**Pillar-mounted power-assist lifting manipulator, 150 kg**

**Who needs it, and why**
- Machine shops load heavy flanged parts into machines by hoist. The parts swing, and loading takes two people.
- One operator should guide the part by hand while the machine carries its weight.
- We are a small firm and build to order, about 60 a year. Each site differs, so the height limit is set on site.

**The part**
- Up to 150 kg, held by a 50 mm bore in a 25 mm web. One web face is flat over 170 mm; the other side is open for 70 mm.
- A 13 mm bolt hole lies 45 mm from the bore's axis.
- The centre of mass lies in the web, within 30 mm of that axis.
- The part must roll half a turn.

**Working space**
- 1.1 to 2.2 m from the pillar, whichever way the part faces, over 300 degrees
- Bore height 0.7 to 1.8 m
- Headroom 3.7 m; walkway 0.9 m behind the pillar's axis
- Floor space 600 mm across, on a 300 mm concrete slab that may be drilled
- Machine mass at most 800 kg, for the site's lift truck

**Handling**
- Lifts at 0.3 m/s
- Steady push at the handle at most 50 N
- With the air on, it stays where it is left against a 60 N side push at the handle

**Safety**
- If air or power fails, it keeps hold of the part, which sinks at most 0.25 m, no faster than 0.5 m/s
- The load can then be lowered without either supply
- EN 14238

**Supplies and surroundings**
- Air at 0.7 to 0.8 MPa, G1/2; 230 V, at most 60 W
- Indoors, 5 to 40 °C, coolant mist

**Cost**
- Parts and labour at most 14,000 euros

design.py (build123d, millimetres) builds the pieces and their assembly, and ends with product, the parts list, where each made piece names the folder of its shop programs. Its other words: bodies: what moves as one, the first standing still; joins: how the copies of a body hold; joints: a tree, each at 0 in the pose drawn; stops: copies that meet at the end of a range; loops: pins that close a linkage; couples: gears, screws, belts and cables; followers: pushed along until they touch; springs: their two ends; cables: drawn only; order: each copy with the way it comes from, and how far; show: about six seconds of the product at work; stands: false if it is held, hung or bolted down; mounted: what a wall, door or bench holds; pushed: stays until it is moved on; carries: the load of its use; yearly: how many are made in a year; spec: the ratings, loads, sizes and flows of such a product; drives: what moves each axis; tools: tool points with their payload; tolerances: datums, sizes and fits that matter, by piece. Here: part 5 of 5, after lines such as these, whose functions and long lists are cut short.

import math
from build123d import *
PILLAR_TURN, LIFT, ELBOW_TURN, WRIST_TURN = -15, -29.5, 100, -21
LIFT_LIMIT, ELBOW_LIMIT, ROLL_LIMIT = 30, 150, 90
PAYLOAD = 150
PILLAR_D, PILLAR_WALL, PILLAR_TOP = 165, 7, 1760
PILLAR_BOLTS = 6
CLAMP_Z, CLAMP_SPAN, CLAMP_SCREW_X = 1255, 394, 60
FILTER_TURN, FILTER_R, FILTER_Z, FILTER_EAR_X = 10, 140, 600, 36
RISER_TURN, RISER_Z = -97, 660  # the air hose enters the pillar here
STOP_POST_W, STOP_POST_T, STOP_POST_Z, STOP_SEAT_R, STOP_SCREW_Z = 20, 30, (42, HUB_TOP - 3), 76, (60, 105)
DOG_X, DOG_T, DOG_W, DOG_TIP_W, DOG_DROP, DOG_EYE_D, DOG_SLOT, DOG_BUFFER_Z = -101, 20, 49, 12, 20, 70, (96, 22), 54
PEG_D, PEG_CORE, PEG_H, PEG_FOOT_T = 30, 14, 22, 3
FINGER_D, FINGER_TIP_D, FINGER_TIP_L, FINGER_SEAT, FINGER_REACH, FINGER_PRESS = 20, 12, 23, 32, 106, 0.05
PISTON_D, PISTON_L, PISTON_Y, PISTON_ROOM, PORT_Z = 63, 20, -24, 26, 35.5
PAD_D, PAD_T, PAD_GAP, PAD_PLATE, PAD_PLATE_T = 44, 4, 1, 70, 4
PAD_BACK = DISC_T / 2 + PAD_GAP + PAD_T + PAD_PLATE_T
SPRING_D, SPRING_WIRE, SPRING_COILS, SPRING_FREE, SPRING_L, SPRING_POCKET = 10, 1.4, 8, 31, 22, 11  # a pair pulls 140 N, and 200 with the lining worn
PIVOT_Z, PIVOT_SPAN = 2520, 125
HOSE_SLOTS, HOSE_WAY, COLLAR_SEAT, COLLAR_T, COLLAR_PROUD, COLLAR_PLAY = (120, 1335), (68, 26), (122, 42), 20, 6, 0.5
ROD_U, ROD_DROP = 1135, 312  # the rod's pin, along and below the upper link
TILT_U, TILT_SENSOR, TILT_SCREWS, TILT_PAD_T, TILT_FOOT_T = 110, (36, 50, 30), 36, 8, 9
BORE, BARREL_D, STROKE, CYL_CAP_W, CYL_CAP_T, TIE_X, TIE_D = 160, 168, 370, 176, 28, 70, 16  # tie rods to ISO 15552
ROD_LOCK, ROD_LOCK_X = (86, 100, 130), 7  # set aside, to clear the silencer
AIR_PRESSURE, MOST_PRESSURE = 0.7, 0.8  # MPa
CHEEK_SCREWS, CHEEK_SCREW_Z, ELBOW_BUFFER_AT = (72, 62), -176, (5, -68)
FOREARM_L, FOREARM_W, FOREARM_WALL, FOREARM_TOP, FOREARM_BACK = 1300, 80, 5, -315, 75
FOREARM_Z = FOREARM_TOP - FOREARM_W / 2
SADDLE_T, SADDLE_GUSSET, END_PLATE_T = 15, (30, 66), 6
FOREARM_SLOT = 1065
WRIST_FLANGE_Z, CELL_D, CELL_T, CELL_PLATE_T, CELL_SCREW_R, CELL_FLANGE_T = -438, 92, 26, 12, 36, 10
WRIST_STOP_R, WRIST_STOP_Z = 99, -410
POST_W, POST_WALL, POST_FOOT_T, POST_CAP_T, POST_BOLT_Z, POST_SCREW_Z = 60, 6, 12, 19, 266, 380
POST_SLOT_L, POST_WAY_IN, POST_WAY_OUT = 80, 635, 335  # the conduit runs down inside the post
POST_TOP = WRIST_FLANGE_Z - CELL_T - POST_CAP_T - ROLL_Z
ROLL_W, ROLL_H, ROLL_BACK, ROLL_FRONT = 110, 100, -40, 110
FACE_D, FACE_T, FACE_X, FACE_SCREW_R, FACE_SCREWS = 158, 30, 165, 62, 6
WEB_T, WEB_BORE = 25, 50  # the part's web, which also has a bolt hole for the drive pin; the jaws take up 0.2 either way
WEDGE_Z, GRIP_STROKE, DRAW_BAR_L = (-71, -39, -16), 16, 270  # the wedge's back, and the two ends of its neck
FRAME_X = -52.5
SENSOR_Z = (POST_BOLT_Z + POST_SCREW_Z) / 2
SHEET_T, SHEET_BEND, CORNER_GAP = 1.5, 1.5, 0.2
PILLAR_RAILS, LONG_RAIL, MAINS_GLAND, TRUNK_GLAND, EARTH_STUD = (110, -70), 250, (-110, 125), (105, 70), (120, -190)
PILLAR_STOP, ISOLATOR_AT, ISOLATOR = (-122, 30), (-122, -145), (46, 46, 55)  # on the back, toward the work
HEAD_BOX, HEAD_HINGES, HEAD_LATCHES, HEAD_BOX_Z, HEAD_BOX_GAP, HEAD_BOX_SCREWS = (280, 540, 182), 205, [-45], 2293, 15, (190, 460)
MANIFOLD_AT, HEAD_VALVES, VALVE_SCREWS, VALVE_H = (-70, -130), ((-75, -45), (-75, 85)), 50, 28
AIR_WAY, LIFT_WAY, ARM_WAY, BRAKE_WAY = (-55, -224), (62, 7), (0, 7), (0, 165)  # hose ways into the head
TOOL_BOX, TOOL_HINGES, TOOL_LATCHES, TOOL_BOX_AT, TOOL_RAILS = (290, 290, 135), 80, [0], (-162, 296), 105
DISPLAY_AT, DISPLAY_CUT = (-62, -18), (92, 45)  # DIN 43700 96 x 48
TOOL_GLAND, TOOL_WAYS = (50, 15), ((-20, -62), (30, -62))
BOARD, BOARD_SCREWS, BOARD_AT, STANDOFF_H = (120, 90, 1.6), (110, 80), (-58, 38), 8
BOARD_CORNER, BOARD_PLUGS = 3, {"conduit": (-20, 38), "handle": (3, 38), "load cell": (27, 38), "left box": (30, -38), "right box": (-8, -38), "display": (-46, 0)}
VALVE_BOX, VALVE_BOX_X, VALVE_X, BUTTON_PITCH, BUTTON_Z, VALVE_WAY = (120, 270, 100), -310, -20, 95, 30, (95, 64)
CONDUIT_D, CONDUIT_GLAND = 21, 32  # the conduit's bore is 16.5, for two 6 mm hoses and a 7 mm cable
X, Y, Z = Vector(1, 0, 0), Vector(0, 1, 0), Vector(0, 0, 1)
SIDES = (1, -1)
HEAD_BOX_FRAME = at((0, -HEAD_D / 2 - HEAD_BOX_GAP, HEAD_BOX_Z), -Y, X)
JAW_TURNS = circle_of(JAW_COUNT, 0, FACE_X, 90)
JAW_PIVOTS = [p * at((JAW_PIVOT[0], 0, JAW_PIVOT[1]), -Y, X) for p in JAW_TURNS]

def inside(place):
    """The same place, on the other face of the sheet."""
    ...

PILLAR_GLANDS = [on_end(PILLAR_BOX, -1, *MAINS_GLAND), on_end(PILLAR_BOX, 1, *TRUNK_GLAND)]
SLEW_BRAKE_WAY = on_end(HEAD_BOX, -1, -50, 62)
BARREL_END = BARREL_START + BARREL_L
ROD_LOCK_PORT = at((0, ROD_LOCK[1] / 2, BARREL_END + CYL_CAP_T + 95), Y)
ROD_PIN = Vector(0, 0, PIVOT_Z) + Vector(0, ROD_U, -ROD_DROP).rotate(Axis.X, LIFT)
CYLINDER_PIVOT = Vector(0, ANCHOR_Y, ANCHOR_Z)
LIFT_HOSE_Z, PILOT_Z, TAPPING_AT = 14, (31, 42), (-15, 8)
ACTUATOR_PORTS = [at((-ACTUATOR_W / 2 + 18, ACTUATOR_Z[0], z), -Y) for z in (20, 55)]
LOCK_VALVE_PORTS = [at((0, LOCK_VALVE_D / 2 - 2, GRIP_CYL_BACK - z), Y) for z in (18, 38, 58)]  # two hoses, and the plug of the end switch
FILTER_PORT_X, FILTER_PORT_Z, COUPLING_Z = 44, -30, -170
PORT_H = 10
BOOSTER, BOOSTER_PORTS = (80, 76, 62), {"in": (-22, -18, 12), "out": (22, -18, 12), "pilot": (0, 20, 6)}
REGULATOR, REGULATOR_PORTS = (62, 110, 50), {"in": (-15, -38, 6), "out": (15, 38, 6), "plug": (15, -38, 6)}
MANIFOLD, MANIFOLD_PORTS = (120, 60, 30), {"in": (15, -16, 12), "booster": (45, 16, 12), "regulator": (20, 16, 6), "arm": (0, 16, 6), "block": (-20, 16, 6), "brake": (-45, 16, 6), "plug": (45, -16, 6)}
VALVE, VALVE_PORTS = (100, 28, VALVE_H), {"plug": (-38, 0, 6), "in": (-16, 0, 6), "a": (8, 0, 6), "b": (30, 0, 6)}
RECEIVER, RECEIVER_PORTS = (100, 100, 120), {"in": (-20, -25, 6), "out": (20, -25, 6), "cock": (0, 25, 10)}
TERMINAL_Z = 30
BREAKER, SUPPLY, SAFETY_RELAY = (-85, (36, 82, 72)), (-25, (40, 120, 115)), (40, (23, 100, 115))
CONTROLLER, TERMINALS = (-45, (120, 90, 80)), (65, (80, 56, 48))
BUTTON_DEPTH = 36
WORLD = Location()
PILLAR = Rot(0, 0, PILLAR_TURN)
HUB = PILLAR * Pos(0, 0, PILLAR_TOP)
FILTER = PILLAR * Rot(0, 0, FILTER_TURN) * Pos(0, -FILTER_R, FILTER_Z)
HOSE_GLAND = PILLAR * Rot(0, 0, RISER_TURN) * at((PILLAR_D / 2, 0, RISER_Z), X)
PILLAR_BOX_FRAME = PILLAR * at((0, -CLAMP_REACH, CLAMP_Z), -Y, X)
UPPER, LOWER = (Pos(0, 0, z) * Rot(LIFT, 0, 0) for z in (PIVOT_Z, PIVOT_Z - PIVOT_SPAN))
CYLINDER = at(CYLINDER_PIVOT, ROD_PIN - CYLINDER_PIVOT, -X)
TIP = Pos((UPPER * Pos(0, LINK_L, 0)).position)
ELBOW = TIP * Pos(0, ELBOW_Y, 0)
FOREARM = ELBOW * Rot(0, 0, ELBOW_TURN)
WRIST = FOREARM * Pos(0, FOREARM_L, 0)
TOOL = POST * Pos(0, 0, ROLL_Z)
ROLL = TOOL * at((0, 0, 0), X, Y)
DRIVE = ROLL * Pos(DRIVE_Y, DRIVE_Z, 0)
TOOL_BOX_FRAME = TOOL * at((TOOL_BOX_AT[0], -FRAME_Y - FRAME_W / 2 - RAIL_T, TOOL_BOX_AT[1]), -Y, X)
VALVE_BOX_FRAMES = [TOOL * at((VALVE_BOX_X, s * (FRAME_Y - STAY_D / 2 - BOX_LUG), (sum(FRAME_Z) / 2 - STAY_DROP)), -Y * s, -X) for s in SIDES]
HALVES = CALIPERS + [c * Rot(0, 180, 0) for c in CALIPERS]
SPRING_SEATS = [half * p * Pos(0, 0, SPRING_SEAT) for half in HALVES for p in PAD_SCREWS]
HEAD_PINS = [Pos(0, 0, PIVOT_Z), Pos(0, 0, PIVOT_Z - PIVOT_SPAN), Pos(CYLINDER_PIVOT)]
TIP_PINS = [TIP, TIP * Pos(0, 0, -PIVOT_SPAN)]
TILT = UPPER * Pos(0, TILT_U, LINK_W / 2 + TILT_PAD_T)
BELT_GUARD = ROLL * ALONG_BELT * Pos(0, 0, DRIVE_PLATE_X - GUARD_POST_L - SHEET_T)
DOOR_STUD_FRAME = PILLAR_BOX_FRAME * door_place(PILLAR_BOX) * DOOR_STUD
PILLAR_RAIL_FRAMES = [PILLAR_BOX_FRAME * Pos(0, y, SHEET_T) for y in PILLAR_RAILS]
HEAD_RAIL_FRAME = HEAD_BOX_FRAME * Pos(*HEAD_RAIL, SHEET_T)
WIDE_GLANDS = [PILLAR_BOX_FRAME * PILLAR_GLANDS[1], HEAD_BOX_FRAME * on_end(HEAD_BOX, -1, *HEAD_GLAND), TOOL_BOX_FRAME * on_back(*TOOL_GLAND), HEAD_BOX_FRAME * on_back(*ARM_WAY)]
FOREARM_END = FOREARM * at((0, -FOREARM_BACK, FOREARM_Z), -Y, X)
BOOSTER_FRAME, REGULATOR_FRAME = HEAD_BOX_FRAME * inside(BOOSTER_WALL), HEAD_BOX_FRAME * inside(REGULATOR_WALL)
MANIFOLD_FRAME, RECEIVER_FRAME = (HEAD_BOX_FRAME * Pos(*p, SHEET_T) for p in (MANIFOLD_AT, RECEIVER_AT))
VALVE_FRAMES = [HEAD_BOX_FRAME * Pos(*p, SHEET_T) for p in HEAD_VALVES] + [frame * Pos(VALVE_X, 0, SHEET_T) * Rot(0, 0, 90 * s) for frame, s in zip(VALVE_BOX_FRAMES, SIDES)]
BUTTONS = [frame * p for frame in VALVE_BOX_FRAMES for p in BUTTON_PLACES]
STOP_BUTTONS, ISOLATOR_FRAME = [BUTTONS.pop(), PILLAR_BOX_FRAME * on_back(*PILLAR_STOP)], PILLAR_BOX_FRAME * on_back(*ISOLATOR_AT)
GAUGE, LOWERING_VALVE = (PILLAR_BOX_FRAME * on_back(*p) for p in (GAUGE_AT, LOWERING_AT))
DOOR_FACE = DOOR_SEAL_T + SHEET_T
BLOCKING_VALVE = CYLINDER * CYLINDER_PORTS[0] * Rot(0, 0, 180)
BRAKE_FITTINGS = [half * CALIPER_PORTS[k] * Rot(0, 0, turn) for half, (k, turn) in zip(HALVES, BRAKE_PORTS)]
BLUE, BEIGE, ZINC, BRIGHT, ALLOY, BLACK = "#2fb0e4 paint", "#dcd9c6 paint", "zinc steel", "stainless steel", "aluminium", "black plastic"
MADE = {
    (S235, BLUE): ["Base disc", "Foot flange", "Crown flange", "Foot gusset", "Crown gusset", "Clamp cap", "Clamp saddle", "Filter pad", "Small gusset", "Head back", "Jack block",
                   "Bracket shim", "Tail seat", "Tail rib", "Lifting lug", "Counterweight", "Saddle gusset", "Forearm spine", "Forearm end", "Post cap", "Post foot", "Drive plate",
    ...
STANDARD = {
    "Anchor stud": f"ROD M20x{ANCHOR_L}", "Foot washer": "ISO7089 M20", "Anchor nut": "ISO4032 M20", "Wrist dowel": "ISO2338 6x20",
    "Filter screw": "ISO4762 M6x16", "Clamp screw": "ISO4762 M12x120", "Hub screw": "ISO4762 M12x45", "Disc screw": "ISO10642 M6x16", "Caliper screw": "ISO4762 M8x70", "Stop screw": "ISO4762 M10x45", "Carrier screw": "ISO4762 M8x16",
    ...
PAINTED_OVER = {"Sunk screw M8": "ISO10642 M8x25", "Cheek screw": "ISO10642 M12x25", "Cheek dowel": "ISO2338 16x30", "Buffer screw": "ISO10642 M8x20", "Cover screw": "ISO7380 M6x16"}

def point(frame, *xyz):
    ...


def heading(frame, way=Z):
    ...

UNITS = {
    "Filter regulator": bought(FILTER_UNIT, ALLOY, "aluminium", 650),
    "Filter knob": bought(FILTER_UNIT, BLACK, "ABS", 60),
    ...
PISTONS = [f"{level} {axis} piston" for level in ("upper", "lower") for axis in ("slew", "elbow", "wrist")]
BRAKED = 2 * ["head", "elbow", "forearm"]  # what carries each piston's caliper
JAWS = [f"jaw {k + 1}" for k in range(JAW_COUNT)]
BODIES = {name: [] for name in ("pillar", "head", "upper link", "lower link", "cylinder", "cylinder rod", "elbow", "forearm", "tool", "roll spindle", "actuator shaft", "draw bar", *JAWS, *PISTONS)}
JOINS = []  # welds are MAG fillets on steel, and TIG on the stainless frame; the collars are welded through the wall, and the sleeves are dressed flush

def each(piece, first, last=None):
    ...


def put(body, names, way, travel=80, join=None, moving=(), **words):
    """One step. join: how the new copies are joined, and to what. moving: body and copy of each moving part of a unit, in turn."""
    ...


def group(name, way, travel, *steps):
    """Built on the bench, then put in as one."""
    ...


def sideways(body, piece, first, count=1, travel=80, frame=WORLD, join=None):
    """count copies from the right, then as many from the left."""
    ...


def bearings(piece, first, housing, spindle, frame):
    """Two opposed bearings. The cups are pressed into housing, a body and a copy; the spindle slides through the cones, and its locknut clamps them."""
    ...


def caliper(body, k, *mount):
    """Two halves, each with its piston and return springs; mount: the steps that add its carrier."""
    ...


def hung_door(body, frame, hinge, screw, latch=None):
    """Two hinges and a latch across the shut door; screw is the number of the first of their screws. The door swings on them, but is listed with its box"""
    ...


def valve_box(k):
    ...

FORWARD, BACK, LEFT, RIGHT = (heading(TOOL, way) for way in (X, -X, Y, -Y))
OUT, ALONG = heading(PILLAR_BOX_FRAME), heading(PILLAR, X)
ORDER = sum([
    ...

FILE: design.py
    put("upper link", each("Tail bolt", 1, 4), heading(UPPER)), put("upper link", each("Lock nut M12", 1, 4), heading(UPPER, -Z)),

    group("forearm", -Z, 200,
          put("forearm", "Forearm tube-1", None),
          put("forearm", "Wrist housing-1", heading(FOREARM, Y), join=("weld", "Forearm tube-1")), put("forearm", "Forearm end-1", heading(FOREARM, -Y), join=("weld", "Forearm tube-1")),
          put("forearm", ["Forearm saddle-1", "Forearm spine-1"], Z, join=("weld", "Forearm tube-1")),
          sideways("forearm", "Saddle gusset", 1, frame=FOREARM, join=("weld", "Forearm tube-1", "Forearm saddle-1")),
          put("forearm", "Stop peg-1", -Z, join=("weld", "Forearm tube-1")),
          put("forearm", "Conduit gland-5", heading(FOREARM, -Y)), put("forearm", "Grease nipple-3", heading(FOREARM, Y)), put("forearm", "Peg sleeve-1", -Z, join=("glue", "Stop peg-1")),
          put("forearm", "Forearm edge guard-1", -Z, 30, ("snap", "Forearm tube-1")),
          bearings("Wrist bearing", 1, ("forearm", "Wrist housing-1"), "tool", WRIST),
          put("forearm", "Wrist seal-1", -Z, join=("press", "Wrist housing-1")),
          put("forearm", "Elbow spindle-1", Z), put("forearm", each("Saddle screw", 1, 6), Z),
          put("forearm", "Elbow disc-1", Z, 160), put("forearm", each("Disc screw", 7, 12), Z, 160), put("forearm", each("Stop dowel", 1, 3), Z, join=("press", "Elbow spindle-1"))),
    put("forearm", "Elbow locknut-1", Z, 150), put("forearm", "Stop cap-1", Z, 150),
    put("elbow", "Stop lever-1", [Z * 18, Y * 180], None), put("forearm", "Pin cap-14", Z), put("forearm", "Pin bolt-12", Z),  # the lever swings under a knock, but is listed with the elbow
    group("elbow brake", Y, 120, caliper("elbow", 2, put("elbow", "Elbow carrier-1", Z))),
    put("elbow", each("Carrier screw", 3, 4), Y, 160),
    group("post", -Z, 200,
          put("tool", "Post tube-1", None), put("tool", "Post cap-1", Z, join=("weld", "Post tube-1")), put("tool", "Post foot-1", -Z, join=("weld", "Post tube-1")),
          *[put("tool", f"Small gusset-{k}", way, join=("weld", "Post tube-1", "Post foot-1")) for k, way in enumerate((FORWARD, LEFT, RIGHT), 5)],
          put("tool", "Post sleeve-1", FORWARD, join=("weld", "Post tube-1")), put("tool", "Post edge guard-1", BACK, 30, ("snap", "Post tube-1")), put("tool", "Post edge guard-2", RIGHT, 30, ("snap", "Post tube-1")),
          put("tool", "Load cell-1", Z), put("tool", each("Post screw", 1, 4), Z),
          put("tool", "Wrist spindle-1", Z), put("tool", each("Cell screw", 1, 4), Z), put("tool", "Stop finger-1", BACK, join=("press", "Wrist spindle-1"))),
    put("tool", "Bearing shield-1", Z), put("tool", "Wrist locknut-1", Z),
    group("wrist brake", Z, 140, caliper("forearm", 3, put("forearm", "Wrist strap-1", -Z), put("forearm", each("Jaw screw", 1, 2), -Z))),
    sideways("forearm", "Strap screw", 1, 2, frame=WRIST),
    put("tool", "Wrist disc-1", heading(FOREARM, Y), 180), put("tool", each("Wrist dowel", 1, 4), Z, join=("press", "Wrist spindle-1")), put("tool", "Wrist hub-1", Z), put("tool", each("Wrist screw", 1, 4), Z),

    group("roll unit", -Z, 100,
          put("tool", "Roll block-1", None), put("tool", "Roll cover-1", LEFT), put("tool", [*each("Cover screw", 1, 4), "Grease nipple-4"], LEFT),
          bearings("Wrist bearing", 3, ("tool", "Roll block-1"), "roll spindle", ROLL),
          put("tool", "Wrist seal-2", FORWARD, join=("press", "Roll block-1")), put("roll spindle", "Roll spindle-1", FORWARD, 260),
          put("roll spindle", "Bearing shield-2", BACK, 100), put("roll spindle", "Wrist locknut-2", BACK, 100),
          put("tool", "Drive plate-1", BACK, 100), put("tool", each("Drive screw", 1, 4), BACK),
          put("tool", ["Actuator case-1", "Actuator cap-1", "Actuator cover-1", "Actuator rail-1"], FORWARD, moving=("actuator shaft", "Actuator shaft-1")), put("tool", each("Actuator washer", 1, 4), BACK), put("tool", each("Actuator screw", 1, 4), BACK),
          put("roll spindle", "Key-1", Z, join=("press", "Roll spindle-1")),
          put("roll spindle", "Pulley-1", BACK), put("actuator shaft", "Pulley-2", BACK), put("actuator shaft", "Pin cap-13", BACK), put("actuator shaft", "Pin bolt-11", BACK),
          put("tool", "Belt-1", None, in_place="wound"),  # an endless belt, laid over the flanges while the actuator is slid in
          put("roll spindle", ["Grip cylinder-1", "Grip lock valve-1"], BACK, moving=("draw bar", "Grip piston rod-1")),
          put("tool", each("Guard post", 1, 2), BACK), put("tool", "Belt guard-1", heading(BELT_GUARD, -X), 320), put("tool", each("Guard screw", 1, 2), BACK, 100),
          group("chuck", FORWARD, 340,
                put("roll spindle", "Grip nose-1", None), put("draw bar", "Grip wedge-1", BACK, 100),
                *[put(jaw, f"Grip jaw-{k + 1}", heading(ROLL * JAW_TURNS[k], X), 40) + put("roll spindle", f"Jaw pin-{k + 1}", heading(ROLL * JAW_PIVOTS[k]), 50, ("press", "Grip nose-1")) for k, jaw in enumerate(JAWS)],
                put("roll spindle", "Face plate-1", FORWARD, 100, ("press", "Grip nose-1")), put("roll spindle", "Drive pin-1", FORWARD, join=("press", "Face plate-1")),
                group("draw bar", BACK, 40, put("draw bar", "Draw bar-1", None), put("draw bar", "Draw bar nut-1", FORWARD))),
          put("roll spindle", each("Face screw", 1, 6), FORWARD)),
    put("tool", each("Block screw", 1, 4), Z, 120),
    put("tool", "Handle sensor-1", BACK), put("tool", ["Frame bolt-1", "Frame screw-1"], BACK, 100), put("tool", "Lock nut M12-5", FORWARD),
    group("tool frame", BACK, 300,
          put("tool", "Frame upright-1", None), put("tool", each("Frame bar", 1, 2), RIGHT, join=("weld", "Frame upright-1")),
          put("tool", "Frame upright-2", RIGHT, join=("weld", *each("Frame bar", 1, 2))), put("tool", "Frame plate-1", BACK, join=("weld", *each("Frame bar", 1, 2))),
          *[put("tool", each("Stay", 2 * k - 1, 2 * k), BACK, join=("weld", f"Frame upright-{k}")) for k in (1, 2)],
          put("tool", "Handle half-1", BACK, join=("weld", *each("Stay", 1, 2))), put("tool", "Handle half-2", BACK, join=("weld", *each("Stay", 3, 4), "Handle half-1")),
          put("tool", each("Box rail", 1, 2), RIGHT, join=("weld", "Frame upright-2")),
          *[put("tool", f"Box lug-{k}", way, join=("weld", f"Stay-{stay}")) for k, stay, way in ((1, 1, RIGHT), (2, 2, RIGHT), (3, 4, LEFT), (4, 3, LEFT))],
          *[put("tool", f"Tube plug-{k + 1}", Z * SIDES[k // 2], join=("press", f"Frame upright-{k % 2 + 1}")) for k in range(4)],
          valve_box(1), valve_box(2)),
    put("tool", each("Sensor screw", 1, 4), BACK, 100),
    group("tool box", RIGHT, 100,
          put("tool", "Tool box-1", None), put("tool", each("Standoff", 1, 4), LEFT, join=("press", "Tool box-1")), put("tool", each("Grommet", 4, 5), LEFT, join=("snap", "Tool box-1")),
          put("tool", "Conduit gland-3", LEFT), put("tool", "Conduit gland nut-3", RIGHT, 150), put("tool", "Tool board-1", RIGHT, 150), put("tool", each("Board screw", 1, 4), RIGHT, 150)),
    put("tool", each("Box screw", 1, 4), RIGHT, 150),
    group("tool door", RIGHT, 100, put("tool", "Tool door-1", None), put("tool", "Tool door seal-1", LEFT, join=("glue", "Tool door-1")),
          put("tool", "Weight display-1", RIGHT, 100), put("tool", "Display clip-1", LEFT, 100, ("clamp", "Weight display-1"))),
    hung_door("tool", TOOL_BOX_FRAME, 5, 21, 2),

    put("upper link", "Weight rod-1", X, 300), sideways("upper link", "Counterweight", 1, travel=220), sideways("upper link", "Weight washer", 1), sideways("upper link", "Weight nut", 1),
    put("head", each("Cabinet spacer", 1, 4), -Y),
    group("head cabinet", -Y, 60,
          put("head", "Head cabinet-1", None), put("head", each("Grommet", 1, 3), Y, join=("snap", "Head cabinet-1")), put("head", "Small grommet-1", -Z, join=("snap", "Head cabinet-1")),
          put("head", "Conduit gland-2", -Z), put("head", "Conduit gland nut-2", Z), put("head", "Conduit gland-4", Y), put("head", "Conduit gland nut-4", -Y),
          group("head rail", -Y, 200, put("head", "Short rail-1", None), put("head", "Terminal row-2", X, 130, ("clamp", "Short rail-1"))),
          put("head", each("Button screw M5", 5, 6), Y), put("head", each("Nut M5", 5, 6), -Y),
          put("head", ["Air manifold-1", "Air receiver-1", "Solenoid valve-1", "Brake valve-1"], -Y, 200), put("head", each("Valve screw", 1, 8), Y)),
    put("head", each("Head cabinet screw", 1, 4), -Y, 200),
    put("head", ["Volume booster-1", "Pilot regulator-1"], -Y, 150), put("head", each("Button screw M5", 7, 14), X),
    group("head door", -Y, 60, put("head", "Head door-1", None), put("head", "Head door seal-1", Y, join=("glue", "Head door-1"))),
    hung_door("head", HEAD_BOX_FRAME, 3, 9, 1),

    put("pillar", each("Clamp saddle", 1, 2), OUT, 120, ("clamp", "Pillar tube-1")), put("pillar", each("Clamp cap", 1, 2), heading(PILLAR, Y), 120, ("clamp", "Pillar tube-1")),
    put("pillar", each("Clamp screw", 1, 4), heading(PILLAR, Y), 150),
    group("pillar cabinet", OUT, 100,
          put("pillar", "Pillar cabinet-1", None),
          put("pillar", "Mains gland-1", -Z), put("pillar", "Mains gland nut-1", Z), put("pillar", "Conduit gland-1", Z), put("pillar", "Conduit gland nut-1", -Z),
          put("pillar", ["Stop button-2", "Isolator knob-1", "Cylinder gauge-1", "Lowering valve-1"], heading(PILLAR, Y)), put("pillar", [*each("Button nut", 7, 9), "Isolator-1"], OUT, 200),
          group("upper rail", OUT, 200, put("pillar", "Long rail-1", None), put("pillar", ["Circuit breaker-1", "Power supply-1", "Safety relay-1"], ALONG, 260, ("clamp", "Long rail-1"))),
          group("lower rail", OUT, 200, put("pillar", "Long rail-2", None), put("pillar", ["Controller-1", "Terminal row-1"], ALONG, 260, ("clamp", "Long rail-2"))),
          put("pillar", [*each("Button screw M5", 1, 4), "Earth stud-1"], heading(PILLAR, Y)), put("pillar", "Lock washer-1", OUT, 200), put("pillar", [*each("Nut M5", 1, 4), "Nut M5-7"], OUT, 200)),
    put("pillar", each("Pillar cabinet screw", 1, 4), OUT, 200),
    group("pillar door", [Vector(ALONG) * 3, Vector(OUT) * 60], None,
          put("pillar", "Pillar door-1", None), put("pillar", "Pillar door seal-1", heading(PILLAR, Y), join=("glue", "Pillar door-1")),
          put("pillar", "Door stud-1", OUT, join=("press", "Pillar door-1")), put("pillar", "Lock washer-2", heading(PILLAR, Y)), put("pillar", "Nut M5-8", heading(PILLAR, Y)),
          put("pillar", "Door lock-1", OUT), put("pillar", "Lock clip-1", heading(PILLAR, Y), join=("clamp", "Door lock-1")), put("pillar", "Lock cam-1", heading(PILLAR, Y))),
    hung_door("pillar", PILLAR_BOX_FRAME, 1, 1),
], [])

# ---------------------------------------------------------------- Cables and hoses

def on(body, frame, *points):
    """Corners of a cable's way, given in a frame and carried by a body."""
    return [(body, (frame * Pos(*p)).position) for p in points]


def laid(d, finish, way, bend=None):
    """A cable along a way, with each corner rounded as far as bend and the straights beside it allow."""
    spots = [p for _, p in way]
    legs = [b - a for a, b in zip(spots, spots[1:])]
    wanted = [0, *[(bend or 5 * d) * math.tan(math.radians(a.get_angle(b)) / 2) for a, b in zip(legs, legs[1:])], 0]
    room = [leg.length / max(a + b, leg.length) for leg, a, b in zip(legs, wanted, wanted[1:])]
    cuts = [w * min(room[max(k - 1, 0):k + 1]) for k, w in enumerate(wanted)]
    through = []
    for k, leg in enumerate(legs):
        ahead = leg.normalized()
        for body, p in ((way[k][0], spots[k] + ahead * cuts[k]), (way[k + 1][0], spots[k + 1] - ahead * cuts[k + 1])):
            if not through or math.dist(p, through[-1][1]) > 1:
                through.append([body, point(Pos(p)), heading(WORLD, ahead)])
    return {"d": d, "finish": finish, "through": through}


def port(body, frame, size, ports, name, rise=25):
    """A port on top of an air unit, and the corner above it."""
    x, y, _ = ports[name]
    return on(body, frame, (x, y, size[2] + PORT_H), (x, y, size[2] + PORT_H + rise))


def terminal(body, rail, device, side, x=0, out=20):
    """A terminal in the top (1) or bottom (-1) of a device on a rail, and the corner outside it."""
    middle, (_, height, _) = device
    return on(body, rail, (middle + x, side * height / 2, TERMINAL_Z), (middle + x, side * (height / 2 + out), TERMINAL_Z))


def manifold(name, rise=25):
    return port("head", MANIFOLD_FRAME, MANIFOLD, MANIFOLD_PORTS, name, rise)


def receiver(name, rise=25):
    return port("head", RECEIVER_FRAME, RECEIVER, RECEIVER_PORTS, name, rise)


def booster(name, rise=25):
    return port("head", BOOSTER_FRAME, BOOSTER, BOOSTER_PORTS, name, rise)

def regulator(name, rise=25):
    return port("head", REGULATOR_FRAME, REGULATOR, REGULATOR_PORTS, name, rise)


def valve(k, name, rise=25):
    return port("head" if k < 3 else "tool", VALVE_FRAMES[k - 1], VALVE, VALVE_PORTS, name, rise)


def head_terminal(x, out=25):
    return terminal("head", HEAD_RAIL_FRAME, (0, TERMINALS[1]), 1, x, out)


def head_way(way, dx=0, dy=0, inner=45, outer=55):
    """From inside the head's cabinet through one of its grommets."""
    return on("head", HEAD_BOX_FRAME, (way[0] + dx, way[1] + dy, inner), (way[0] + dx, way[1] + dy, -outer))


def brake_fitting(body, k, out=30):
    return on(body, BRAKE_FITTINGS[k - 1], (18 + out, 0, 12), (18, 0, 12))


def board_plug(name, rise):
    x, y = BOARD_PLUGS[name]
    return on("tool", TOOL_BOX_FRAME * Pos(*BOARD_AT, STANDOFF_H + BOARD[2]), (x, y, SOCKET_H), (x, y, rise))


def tool_way(k, dx, dy, outer=60):
    """From inside the tool's box through one of its grommets."""
    x, y = TOOL_WAYS[k]
    return on("tool", TOOL_BOX_FRAME, (x + dx, y + dy, 45), (x + dx, y + dy, -outer))


def valve_way(k, up, dy, outer=45):
    """From inside the left (0) or right (1) valve box through its upper (1) or lower (-1) grommet."""
    y = -SIDES[k] * up * (VALVE_WAY[0] + dy)
    return on("tool", VALVE_BOX_FRAMES[k], (VALVE_X, y, VALVE_WAY[1]), (-VALVE_BOX[0] / 2 - outer, y, VALVE_WAY[1]))


RUBBER, HOSE, ORANGE, GREY, EARTH = "black rubber", "#2a6fc9 plastic", "#e0622a plastic", "grey plastic", "#8fb82e plastic"
LIVE, NEUTRAL, PLUS = "#6b4423 plastic", "#2f5fb8 plastic", "#c0281e plastic"
GLAND_IN, SOCKET_H = 8, 9
UPPER_RAIL, LOWER_RAIL = PILLAR_RAIL_FRAMES
MAINS_FRAME = PILLAR_BOX_FRAME * PILLAR_GLANDS[0]
TOOL_ENTRY = on("tool", WIDE_GLANDS[2], (0, 0, -GLAND_IN), (0, 0, -60))
VALVE_RISE = VALVE_WAY[1] - SHEET_T - VALVE_H - PORT_H

# Supply rails
#   230 V 1 A from the mains cord, through the main switch and the two-pole breaker to the power supply; the earth ends on the cabinet's stud, and straps lead on to the door and the pillar.
#   24 V 5 A from the power supply: controller 5 W, safety relay 3 W, regulator 3 W, four twin valves 12 W, tilt sensor and gauge 2 W, tool board and display 4 W.
#   5 V 0.1 A from a switching regulator on the tool board, for its controller, both force sensors and the RS-485 line.
#   Air at 0.7 to 0.8 MPa from the filter-regulator, up inside the pillar and the slew spindle to the manifold.
#   Air for the brakes from the receiver, whose non-return valve keeps 0.5 MPa on them when the supply is lost.
# Lift
#   Cylinder: controller 0 to 10 V, pilot regulator, volume booster, 12 mm hose, blocking valve.
#   The load cell weighs tool, part and hand; the handle's sensor weighs the hand alone. The controller balances their difference, so the hand is not cancelled.
#   It adds four times the hand's force. A pull thus takes a gripped part's weight off its pallet, and a push puts it back.
#   The tilt sensor gives the boom's angle, by which the pressure follows the cylinder's lever: 108 % with the boom down, 100 % level, 96 % up.
#   The blocking valve's throttle passes 2 l/s of the cylinder's air and no more. Whatever fails upstream, even a burst hose, the load sinks at a mean 0.4 m/s, and the stop holds it within 0.2 m.
#   A 4 mm line from the cylinder's side of that valve leads down the slew conduit to the gauge on the pillar's cabinet, whose transmitter is the controller's second measure of the load.
#   The controller matches the booster to it before the valve opens, and never sets less than the empty arm's pressure.
#   Without air or power, the hand valve on the same line lowers the load at 30 mm/s while it is held, and then empties the cylinder. The receiver has a dump cock.
#   Nothing vents the cylinder quickly. The jaws are locked under load; a part that broke away would let the tool rise up to 0.75 m against the shut cylinder and the rod side's throttle, so the rod lock then grips.
#   Lock and blocking valve stay shut while the gauge shows more than the load cell's weight asks; the hand valve lets that air out first.
# Valves 1, 3 and 4 are shut and vented without current; valve 2, the brake valve, is open.
#   1a and 1b each hold one seat of the blocking valve open, so either alone shuts it. 1a also holds the rod lock open.
#   2a: slew brake. 2b: elbow brake, by two hoses in the upper link, and wrist brake, by a hose that leaves the conduit in the forearm.
#   3a: grip. 3b: release. 4a, 4b: roll. The tool board switches these four.
# Buttons and switches
#   From the bottom, left box: free, release, grip; right box: stop, release, roll. The brakes are on unless "free" is held, so the arm stays where it is let go.
#   The tool rises only while a hand leads it, and the stop is 95 above the lowest bar. On site the controller is given the greatest height at which the operator still reaches the buttons.
#   Coil 3b is fed through a contact of each release button in series, and the board switches it only while the load cell shows that the part is set down.
#   The controller takes up a part only once the grip cylinder's end switch shows the wedge on its flats.
#   Force sensors, end switch, buttons and display: tool board, which talks to the controller over RS-485 in the two conduits.
#   Tilt sensor, gauge and the manifold's pressure switch: controller inputs.
#   These act as a stop, and never lower the pressure: a sudden change of weight, an open sensor lead, loss of the end switch under load, silence on the line, low supply pressure,
#   a weight that the cylinder's pressure belies, and a boom that moves with no hand on the handle.
#   Stop buttons on the tool and on the pillar's cabinet, and the controller's watchdog contact: in series to the safety relay, which takes the 24 V from all valves.
#   The brakes then go on, the cylinder is shut off both ways, and roll and jaws stay locked.
# Slack
#   The loops at slew, elbow and wrist are 920, 910 and 810 long, for ends that come 640, 440 and 280 apart at most.
#   A gland grips each end of each conduit. Between them, conduit and hoses slide in the links: what they take at the root as the boom rises, 70 at most, they draw from the tip.
#   Hoses and cores are not drawn where they share a conduit, nor are their tees
CABLES = [
    # Pillar
    laid(9, RUBBER, on("pillar", WORLD, (-480, -880, 5), (-440, -760, 5), (-290, -640, 5), (-310, -400, 5), (-225, -260, 5)) + on("pillar", MAINS_FRAME, (0, 0, 640), (0, 0, 40), (0, 0, -40))
         + on("pillar", inside(ISOLATOR_FRAME), (0, 0, MAINS_GLAND[1]), (0, 0, ISOLATOR[2])), 300),
    laid(7, RUBBER, on("pillar", inside(ISOLATOR_FRAME), (0, ISOLATOR[1] / 2, 48), (0, 70, 48), (11, 95, 48), (11, 140, 48), (37, 160, 48)) + terminal("pillar", UPPER_RAIL, BREAKER, -1, 0, 25)[::-1]),
    laid(5, GREY, on("pillar", STOP_BUTTONS[1], (0, 0, -BUTTON_DEPTH), (0, 0, -70)) + terminal("pillar", UPPER_RAIL, SAFETY_RELAY, -1, -7, 35)[::-1]),
    laid(14, RUBBER, on("pillar", WORLD, (-720, -660, 7), (-420, -420, 7), (-200, -330, 7)) + on("pillar", FILTER, (FILTER_PORT_X, 0, COUPLING_Z - 150), (FILTER_PORT_X, 0, COUPLING_Z)), 400),
    laid(3, EARTH, on("pillar", MAINS_FRAME, (6, 0, -GLAND_IN), (6, 0, -40)) + on("pillar", PILLAR_BOX_FRAME, (*EARTH_STUD, 40), (*EARTH_STUD, 16))),
    laid(3, EARTH, terminal("pillar", UPPER_RAIL, SUPPLY, -1, 14) + on("pillar", PILLAR_BOX_FRAME, (EARTH_STUD[0], 10, 30), (EARTH_STUD[0], EARTH_STUD[1] + 30, 12), (*EARTH_STUD, 12))),
    laid(3, EARTH, on("pillar", PILLAR_BOX_FRAME, (*EARTH_STUD, 16), (*EARTH_STUD, 50), (EARTH_STUD[0] - 10, EARTH_STUD[1] + 55, 90)) + on("pillar", DOOR_STUD_FRAME, (0, 0, 50), (0, 0, 12))),
    laid(3, EARTH, on("pillar", PILLAR_BOX_FRAME, (*EARTH_STUD, 12), (CLAMP_SCREW_X, -CLAMP_SPAN / 2, 6))),
    *[laid(3, finish, terminal("pillar", UPPER_RAIL, BREAKER, 1, -x, 40 + 2 * x / 3 + 12) + terminal("pillar", UPPER_RAIL, SUPPLY, 1, x, 21 + 2 * x / 3 + 12)[::-1]) for finish, x in ((LIVE, 9), (NEUTRAL, -9))],
    *[laid(3, finish, terminal("pillar", UPPER_RAIL, SUPPLY, -1, x, 45 - x) + terminal("pillar", LOWER_RAIL, TERMINALS, 1, -24 + x, 45 - x)[::-1]) for finish, x in ((PLUS, 0), (NEUTRAL, -9))],
    laid(6, GREY, terminal("pillar", UPPER_RAIL, SAFETY_RELAY, -1, 0, 30) + terminal("pillar", LOWER_RAIL, TERMINALS, 1, -5, 30)[::-1]),
    laid(8, GREY, terminal("pillar", LOWER_RAIL, CONTROLLER, -1, 20, 40) + terminal("pillar", LOWER_RAIL, TERMINALS, -1, 0, 57)[::-1]),
    laid(10, GREY, terminal("pillar", LOWER_RAIL, TERMINALS, 1, 25, 120) + on("pillar", WIDE_GLANDS[0], (0, 0, -80), (0, 0, -GLAND_IN))),
    laid(4, HOSE, on("pillar", WIDE_GLANDS[0], (-7.5, 0, -GLAND_IN), (-7.5, 0, -40)) + on("pillar", GAUGE, (5, -50, -70), (5, 0, -70), (5, 0, -BUTTON_DEPTH))),
    laid(4, HOSE, on("pillar", GAUGE, (0, 6, -BUTTON_DEPTH), (0, 6, -90)) + on("pillar", LOWERING_VALVE, (0, 0, -90), (0, 0, -BUTTON_DEPTH))),
    laid(5, GREY, on("pillar", GAUGE, (-5, 0, -BUTTON_DEPTH), (-5, 0, -105)) + on("pillar", PILLAR_BOX_FRAME, (-132, 10, 105)) + terminal("pillar", LOWER_RAIL, CONTROLLER, 1, -25, 35)[::-1]),
    laid(12, RUBBER, on("pillar", FILTER, (-FILTER_PORT_X, 0, FILTER_PORT_Z + 22)) + on("pillar", FILTER, (-FILTER_PORT_X, 0, RISER_Z - FILTER_Z))
         + on("pillar", HOSE_GLAND, (0, 0, 24)) + on("pillar", WORLD, (0, 0, RISER_Z), (0, 0, PILLAR_TOP - 100)) + on("head", WORLD, (0, 0, HEAD_BOX_Z + AIR_WAY[1])) + head_way(AIR_WAY, inner=87)[::-1] + manifold("in", 45)[::-1]),
    laid(CONDUIT_D, RUBBER, on("pillar", WIDE_GLANDS[0], (0, 0, -GLAND_IN), (0, 0, 28), (0, 0, 120)) + on("pillar", PILLAR_BOX_FRAME, (-8, 312, 150), (-105, 262, 150), (-100, 275, 12), (60, 400, 40))
         + on("head", WIDE_GLANDS[1], (0, 0, 190), (0, 0, 28), (0, 0, -GLAND_IN)), 300),

    # Head
    laid(10, GREY, on("head", WIDE_GLANDS[1], (0, 0, -GLAND_IN), (0, 0, -90)) + on("head", HEAD_RAIL_FRAME, (20, 0, TERMINALS[1][2]))),
    laid(12, HOSE, manifold("booster", 70) + on("head", HEAD_BOX_FRAME, (-25, 40, 110)) + booster("in", 80)[::-1]),
    laid(12, HOSE, booster("out", 50) + head_way(LIFT_WAY, -4, 0, 70, 90) + on("cylinder", BLOCKING_VALVE, (100, 0, LIFT_HOSE_Z), (34, 0, LIFT_HOSE_Z))),
    laid(4, HOSE, on("head", WIDE_GLANDS[1], (7.5, 0, -GLAND_IN), (7.5, 0, -130)) + on("head", HEAD_BOX_FRAME, (61, -105, 75)) + head_way(LIFT_WAY, -1, -10, 50, 80) + on("cylinder", BLOCKING_VALVE, (70, *TAPPING_AT), (26, *TAPPING_AT))),
    laid(6, HOSE, manifold("regulator", 50) + regulator("in", 40)[::-1]),
    laid(6, HOSE, regulator("out", 40) + booster("pilot", 30)[::-1]),
    laid(6, HOSE, manifold("block", 35) + valve(1, "in", 30)[::-1]),
    laid(6, HOSE, manifold("brake", 115) + receiver("in")[::-1]),
    laid(6, HOSE, receiver("out") + valve(2, "in", 117)[::-1]),
    *[laid(6, HOSE, valve(1, name) + head_way(LIFT_WAY, 7, dy, 70, 100) + on("cylinder", BLOCKING_VALVE, (80, 0, z), (26, 0, z))) for name, dy, z in zip("ab", (-4, 4), PILOT_Z)],
    *[laid(d, finish, start + on("head", HEAD_BOX_FRAME * Pos(*ARM_WAY), (x, y, rise), (x, y, GLAND_IN)))
      for d, finish, start, x, y, rise in ((6, HOSE, manifold("arm", 85), -3, -3.5, 126), (6, ORANGE, valve(2, "b", 45), -3, 3.5, 85), (7, GREY, head_terminal(-30, 45), 4, 0, 60))],
    laid(6, HOSE, on("cylinder", BLOCKING_VALVE, (0, 26, PILOT_Z[0])) + on("cylinder", CYLINDER * ROD_LOCK_PORT, (0, 0, (CYL_CAP_W - ROD_LOCK[1]) / 2 + PILOT_Z[0]), (0, 0, 14))),
    laid(5, GREY, head_terminal(30) + on("head", HEAD_BOX_FRAME, (60, -120, 140)) + regulator("plug", 30)[::-1]),
    laid(5, GREY, head_terminal(-18) + on("head", HEAD_BOX_FRAME, (20, -122, 70)) + manifold("plug", 28)[::-1]),
    *[laid(5, GREY, head_terminal(x, 30) + on("head", HEAD_BOX_FRAME, (20, -85, 88)) + valve(k, "plug", 40)[::-1]) for k, x in ((1, -10), (2, -2))],
    *[laid(6, RUBBER, valve(2, "a", 90) + on("head", HEAD_BOX_FRAME * SLEW_BRAKE_WAY, (0, dy, -90), (0, dy, 16)) + brake_fitting("head", k, out)) for k, dy, out in ((1, -4, 14), (4, 4, 32))],
    laid(5, RUBBER, head_terminal(10, 40) + on("head", HEAD_BOX_FRAME, (40, 100, 50)) + head_way(BRAKE_WAY, 0, 8, 50, 45) + on("head", HEAD_PINS[0], (14, -52, 55))
         + on("upper link", TILT, (10, -60, 15), (10, -TILT_SENSOR[1] / 2, 15))),

    # Boom and forearm
    *[laid(6, ORANGE, valve(2, "b") + head_way(BRAKE_WAY, 5 * s, 0, 70, 90) + on("upper link", UPPER, (5 * s, HOSE_SLOTS[0] - 30, -52), (5 * s, HOSE_SLOTS[0] + 30, 0), (5 * s, HOSE_SLOTS[1] - 30, 0), (5 * s, HOSE_SLOTS[1] + 32, -55))
           + on("elbow", TIP, (5 * s, -60, -40), (5 * s, 45, -50), (32 * s, 85, -50), (32 * s, 165, -52), *down) + brake_fitting("elbow", k, 32)) for k, s, down in ((2, 1, []), (5, -1, [(-50, 215, -180), (-50, 296, -215)]))],
    laid(CONDUIT_D, RUBBER, on("head", WIDE_GLANDS[3], (0, 0, -GLAND_IN), (0, 0, 28), (0, 0, 138)) + on("lower link", LOWER, (0, HOSE_SLOTS[0] + 33, 5), (0, HOSE_SLOTS[0] + 65, 5), (0, HOSE_SLOTS[1] - 55, 5), (0, HOSE_SLOTS[1] - 19, 5), (0, HOSE_SLOTS[1] + 48, -105))
         + on("elbow", TIP, (10, -150, -400), (80, -85, -560), (205, 110, -530)) + on("forearm", FOREARM_END, (0, 0, 135), (0, 0, END_PLATE_T + 28))
         + on("forearm", FOREARM * Pos(0, 0, FOREARM_Z), (0, 100, 0), (0, FOREARM_SLOT - 70, 0), (0, FOREARM_SLOT + 15, 0), (0, FOREARM_SLOT + 15, -130))
         + on("tool", TOOL, (160, -45, 530), (30, 55, 425), (-120, 80, 490), (-150, 70, 600), (-100, 0, POST_WAY_IN + 15), (-56, 0, POST_WAY_IN + 15), (10, 0, POST_WAY_IN + 15), (10, 0, POST_WAY_IN - 55),
              (0, 10, POST_WAY_OUT + 60), (0, 10, POST_WAY_OUT - 10), (0, -56, POST_WAY_OUT - 10), (0, -100, POST_WAY_OUT - 10)) + on("tool", WIDE_GLANDS[2], (0, 0, 85), (0, 0, 28), (0, 0, -GLAND_IN)), 400),
    *[laid(6, ORANGE, on("forearm", FOREARM * Pos(0, 0, FOREARM_Z), (0, 2 - FOREARM_BACK, -5), (0, 0, -5), (0, 100, -20), (0, FOREARM_SLOT - 30, -20), (0, FOREARM_SLOT - 30, -66), (50, FOREARM_SLOT - 20, -66), (50, FOREARM_SLOT, z))
           + brake_fitting("forearm", k, 25)) for k, z in ((3, 129), (6, 60))],

    # Tool
    laid(7, GREY, TOOL_ENTRY + board_plug("conduit", 58)[::-1]),
    *[laid(6, HOSE, TOOL_ENTRY + tool_way(k, 0, -6, 100 + 300 * (1 - side)) + valve_way(side, 1, -7)[::-1] + valve(3 + side, "in", VALVE_RISE)[::-1]) for k, side in ((1, 0), (0, 1))],
    *[laid(7, GREY, board_plug(box, 40) + tool_way(k, -6, 4, 100 + 300 * (1 - side)) + valve_way(side, 1, 5)[::-1] + valve(3 + side, "plug", VALVE_RISE)[::-1]) for k, side, box in ((1, 0, "left box"), (0, 1, "right box"))],
    *[laid(4, GREY, valve(3 + k // 3, "plug", VALVE_RISE + 2 * (k % 3) + 1) + on("tool", button, (0, 0, -BUTTON_DEPTH - 18), (0, 0, -BUTTON_DEPTH))) for k, button in enumerate([*BUTTONS, STOP_BUTTONS[0]])],
    laid(5, GREY, board_plug("display", 28) + on("tool", TOOL_BOX_FRAME, (*DISPLAY_AT, 38), (DISPLAY_AT[0], DISPLAY_AT[1], TOOL_BOX[2] + DOOR_FACE - 70))),
    laid(5, RUBBER, board_plug("load cell", 36) + tool_way(1, 6, 4, 130) + on("tool", TOOL, (0, -80, POST_WAY_OUT - 25), (0, -12, POST_WAY_OUT - 25), (-12, -14, POST_WAY_OUT + 40), (-12, -7, POST_WAY_IN - 15), (-70, -7, POST_WAY_IN - 15))
         + on("tool", TOOL * Pos(0, 0, POST_TOP + POST_CAP_T + CELL_T / 2), (-70, 0, 0), (1.5 - CELL_D / 2, 0, 0))),
    laid(5, RUBBER, board_plug("handle", 30) + tool_way(0, 6, 4, 130) + on("tool", TOOL * Pos(FRAME_X, -POST_W / 2, SENSOR_Z - 25), (0, -40, 0), (0, 0, 0))),
    *[laid(6, RUBBER, valve(3, name, VALVE_RISE) + valve_way(0, -1, dy, 50 - 2 * dy) + on("tool", TOOL, (place.position.Z, 110, 120)) + on("roll spindle", ROLL * place, (0, 0, 90), (0, 0, 14)))
      for name, dy, place in zip(("a", "b", "plug"), (-8, 0, 8), LOCK_VALVE_PORTS)],
    *[laid(6, RUBBER, valve(4, name, VALVE_RISE) + valve_way(1, -1, dy, 50) + on("tool", TOOL, (-150, -200, -40), (-95, -270, -62)) + on("tool", DRIVE * Pos(0, 0, ROLL_BACK) * place, (0, 0, 75), (0, 0, 14)), 60)
      for name, dy, place in zip("ab", (-6, 6), ACTUATOR_PORTS)],
]

# ---------------------------------------------------------------- Axes

DOG_CORNER = Vector(-DOG_X - DOG_T / 2, DOG_TIP_W / 2)
SLEW_LIMIT = 180 - DOG_CORNER.get_angle(X) - math.degrees(math.asin(STOP_POST_W / 2 / DOG_CORNER.length))
WRIST_LIMIT = 180 - math.degrees(math.asin((PEG_D + FINGER_TIP_D) / 2 / WRIST_STOP_R))
SLEW_RANGE, ELBOW_RANGE, WRIST_RANGE, LIFT_RANGE = ([-limit - pose, limit - pose] for limit, pose in ((SLEW_LIMIT, -PILLAR_TURN), (ELBOW_LIMIT, ELBOW_TURN), (WRIST_LIMIT, WRIST_TURN), (LIFT_LIMIT, LIFT)))


def cylinder_span(lift):
    return (Vector(0, 0, PIVOT_Z) + Vector(0, ROD_U, -ROD_DROP).rotate(Axis.X, lift) - CYLINDER_PIVOT).length


THRUST_N = AIR_PRESSURE * math.pi * BORE ** 2 / 4  # 14.1 kN; the rated load takes 10.6 with the boom level, and 11.4 with it down
LEVER = (cylinder_span(1 - LIFT_LIMIT) - cylinder_span(-LIFT_LIMIT)) / math.radians(1) / 1000  # m, with the boom down, where it is shortest
BRAKE_N = AIR_PRESSURE * math.pi * PISTON_D ** 2 / 4 - 160  # less the springs; at a friction of 0.4 it holds 235 N m at the slew, 230 at the elbow and 140 at the wrist
GRIP_N, ROLL_NM = 4400, 60
PEAK = MOST_PRESSURE / AIR_PRESSURE


def joint(name, kind, on, moves, frame, axis, span=None):
    return {"name": name, "type": kind, "on": on, "moves": moves, "at": point(frame), "axis": heading(frame, axis), **({"range": span} if span else {})}


product = {
    "name": "Pillar-mounted power-assist lifting manipulator, 150 kg",
    "yearly": 60,
    "pieces": {
        **{name: {"folder": name.lower().replace(" ", "_"), "material": material, "finish": finish} for (material, finish), names in MADE.items() for name in names},
        **{name: {"bought": size} for name, size in STANDARD.items()},
        **{name: {"bought": size, "finish": BLUE} for name, size in PAINTED_OVER.items()},
        "Rod pin screw": {"bought": "ISO4762 M12x25", "finish": "blackened steel"},
        **UNITS,
    },
    "bodies": BODIES,
    "joins": JOINS,
    "joints": [
        joint("slew", "hinge", "pillar", "head", HUB, Z, SLEW_RANGE),
        joint("lift", "hinge", "head", "upper link", UPPER, X, LIFT_RANGE),  # the cylinder's cushions end it, under a degree further on
        joint("lower pivot", "hinge", "head", "lower link", LOWER, X),
        joint("tip pivot", "hinge", "upper link", "elbow", TIP, X),
        joint("cylinder pivot", "hinge", "head", "cylinder", HEAD_PINS[2], X),  # its ball also lets it swing a few degrees aside
        joint("stroke", "slide", "cylinder", "cylinder rod", CYLINDER * Pos(0, 0, BARREL_END), Z),
        joint("elbow", "hinge", "elbow", "forearm", ELBOW * Pos(0, 0, CHEEK_SCREW_Z), Z, ELBOW_RANGE),
        joint("wrist", "hinge", "forearm", "tool", WRIST * Pos(0, 0, FOREARM_Z), Z, WRIST_RANGE),
        joint("roll", "hinge", "tool", "roll spindle", ROLL, Z, [-ROLL_LIMIT, ROLL_LIMIT]),
        joint("roll drive", "hinge", "tool", "actuator shaft", DRIVE, Z),
        joint("grip", "slide", "roll spindle", "draw bar", ROLL * Pos(0, 0, FACE_X), Z, [0, GRIP_STROKE]),
        *[joint(jaw, "hinge", "roll spindle", jaw, ROLL * pivot, -Z) for jaw, pivot in zip(JAWS, JAW_PIVOTS)],
        # A piston goes further as its lining wears
        *[joint(piston, "slide", on, piston, half * Pos(0, PISTON_Y, PAD_BACK), -Z, [0, PAD_GAP]) for piston, on, half in zip(PISTONS, BRAKED, HALVES)],
    ],
    "loops": [
        {"between": ["lower link", "elbow"], "at": point(TIP_PINS[1]), "axis": [1, 0, 0]},
        {"between": ["cylinder rod", "upper link"], "at": point(Pos(ROD_PIN)), "axis": [1, 0, 0], "type": "ball"},
    ],
    "stops": [
        *[{"joint": "slew", "at": end, "between": ["Stop dog-1", "Stop post-1"]} for end in SLEW_RANGE],
        *[{"joint": "elbow", "at": end, "between": ["Stop cap-1", "Stop lever-1"]} for end in ELBOW_RANGE],
        *[{"joint": "wrist", "at": end, "between": ["Stop finger-1", "Peg sleeve-1"]} for end in WRIST_RANGE],
    ],
    "couples": [{"follows": "roll drive", "drive": "roll", "between": ["Pulley-2", "Pulley-1"], "belt": "Belt-1"}],
    "followers": [{"joint": jaw, "between": [f"Grip jaw-{k}", "Grip wedge-1"], "pushed": True} for k, jaw in enumerate(JAWS, 1)],
    "springs": [{"copy": f"Pad spring-{k + 1}", "from": [BRAKED[k // 2], point(seat)], "to": [PISTONS[k // 2], point(seat, 0, 0, SPRING_L)]} for k, seat in enumerate(SPRING_SEATS)],
    "drives": [  # without power, valves shut the air in: lift and roll then rest on it, and the jaws on the wedge's 5 degree flats
        {"joint": "lift", "by": ["Cylinder barrel-1", "Cylinder rod-1"], "rated": round(THRUST_N * LEVER), "peak": round(THRUST_N * LEVER * PEAK), "speed": 15, "brake": True},
        {"joint": "roll", "by": ["Actuator case-1", "Actuator shaft-1"], "rated": ROLL_NM, "peak": round(ROLL_NM * PEAK), "speed": 45, "brake": True},
        {"joint": "grip", "by": ["Grip cylinder-1", "Grip piston rod-1"], "rated": GRIP_N, "peak": round(GRIP_N * PEAK), "speed": 10, "brake": True},
        *[{"joint": PISTONS[k], "by": [half, f"Brake piston-{k + 1}"], "rated": round(BRAKE_N), "peak": round(BRAKE_N * PEAK), "speed": 5} for k, half in enumerate(each("Caliper body", 1, 3) + each("Caliper jaw", 1, 3))],
    ],
    "tools": [{"on": "Face plate-1", "at": point(ROLL, 0, 0, FACE_X + WEB_T), "payload_kg": PAYLOAD}],
    "tolerances": {  # these dowels have no play: each pair is screwed together on the bench, its dowel holes are reamed through both pieces, and it is marked and kept as a set
        "together": [["Elbow block", "Right cheek"], ["Elbow block", "Left cheek"], ["Elbow spindle", "Stop cap"], ["Wrist spindle", "Wrist disc"]],
    },
    "cables": CABLES,
    "order": ORDER,
    "show": [
        {"move": {"grip": GRIP_STROKE}, "seconds": 0.4},
        {"move": {"lift": 45, "elbow": -40}, "seconds": 1.4},
        {"move": {"slew": 70, "elbow": -150, "wrist": 90, "roll": 90}, "seconds": 1.7},
        {"move": {"lift": 12}, "seconds": 0.7},
        {"move": {"grip": 0}, "seconds": 0.7},
        {"move": {"slew": 0, "lift": 0, "elbow": 0, "wrist": 0, "roll": 0}, "seconds": 1.7},
    ],
    "carries": [{"on": ["Face plate-1"], "newtons": round(PAYLOAD * 9.81)}],
    "stands": False,
    "mounted": ["Base disc-1", *each("Anchor stud", 1, PILLAR_BOLTS)],
    "spec": {
        "grams": 620000,
        "volts": 230,
        "watts": 60,
        "flows": [{"of": "air", "bar": 10 * MOST_PRESSURE, "in": point(BRAKE_FITTINGS[1], 16, 0, 12), "out": point(HALVES[1], 0, PISTON_Y, PORT_Z), "bore": 2}],  # to the back of a brake piston
    },
}
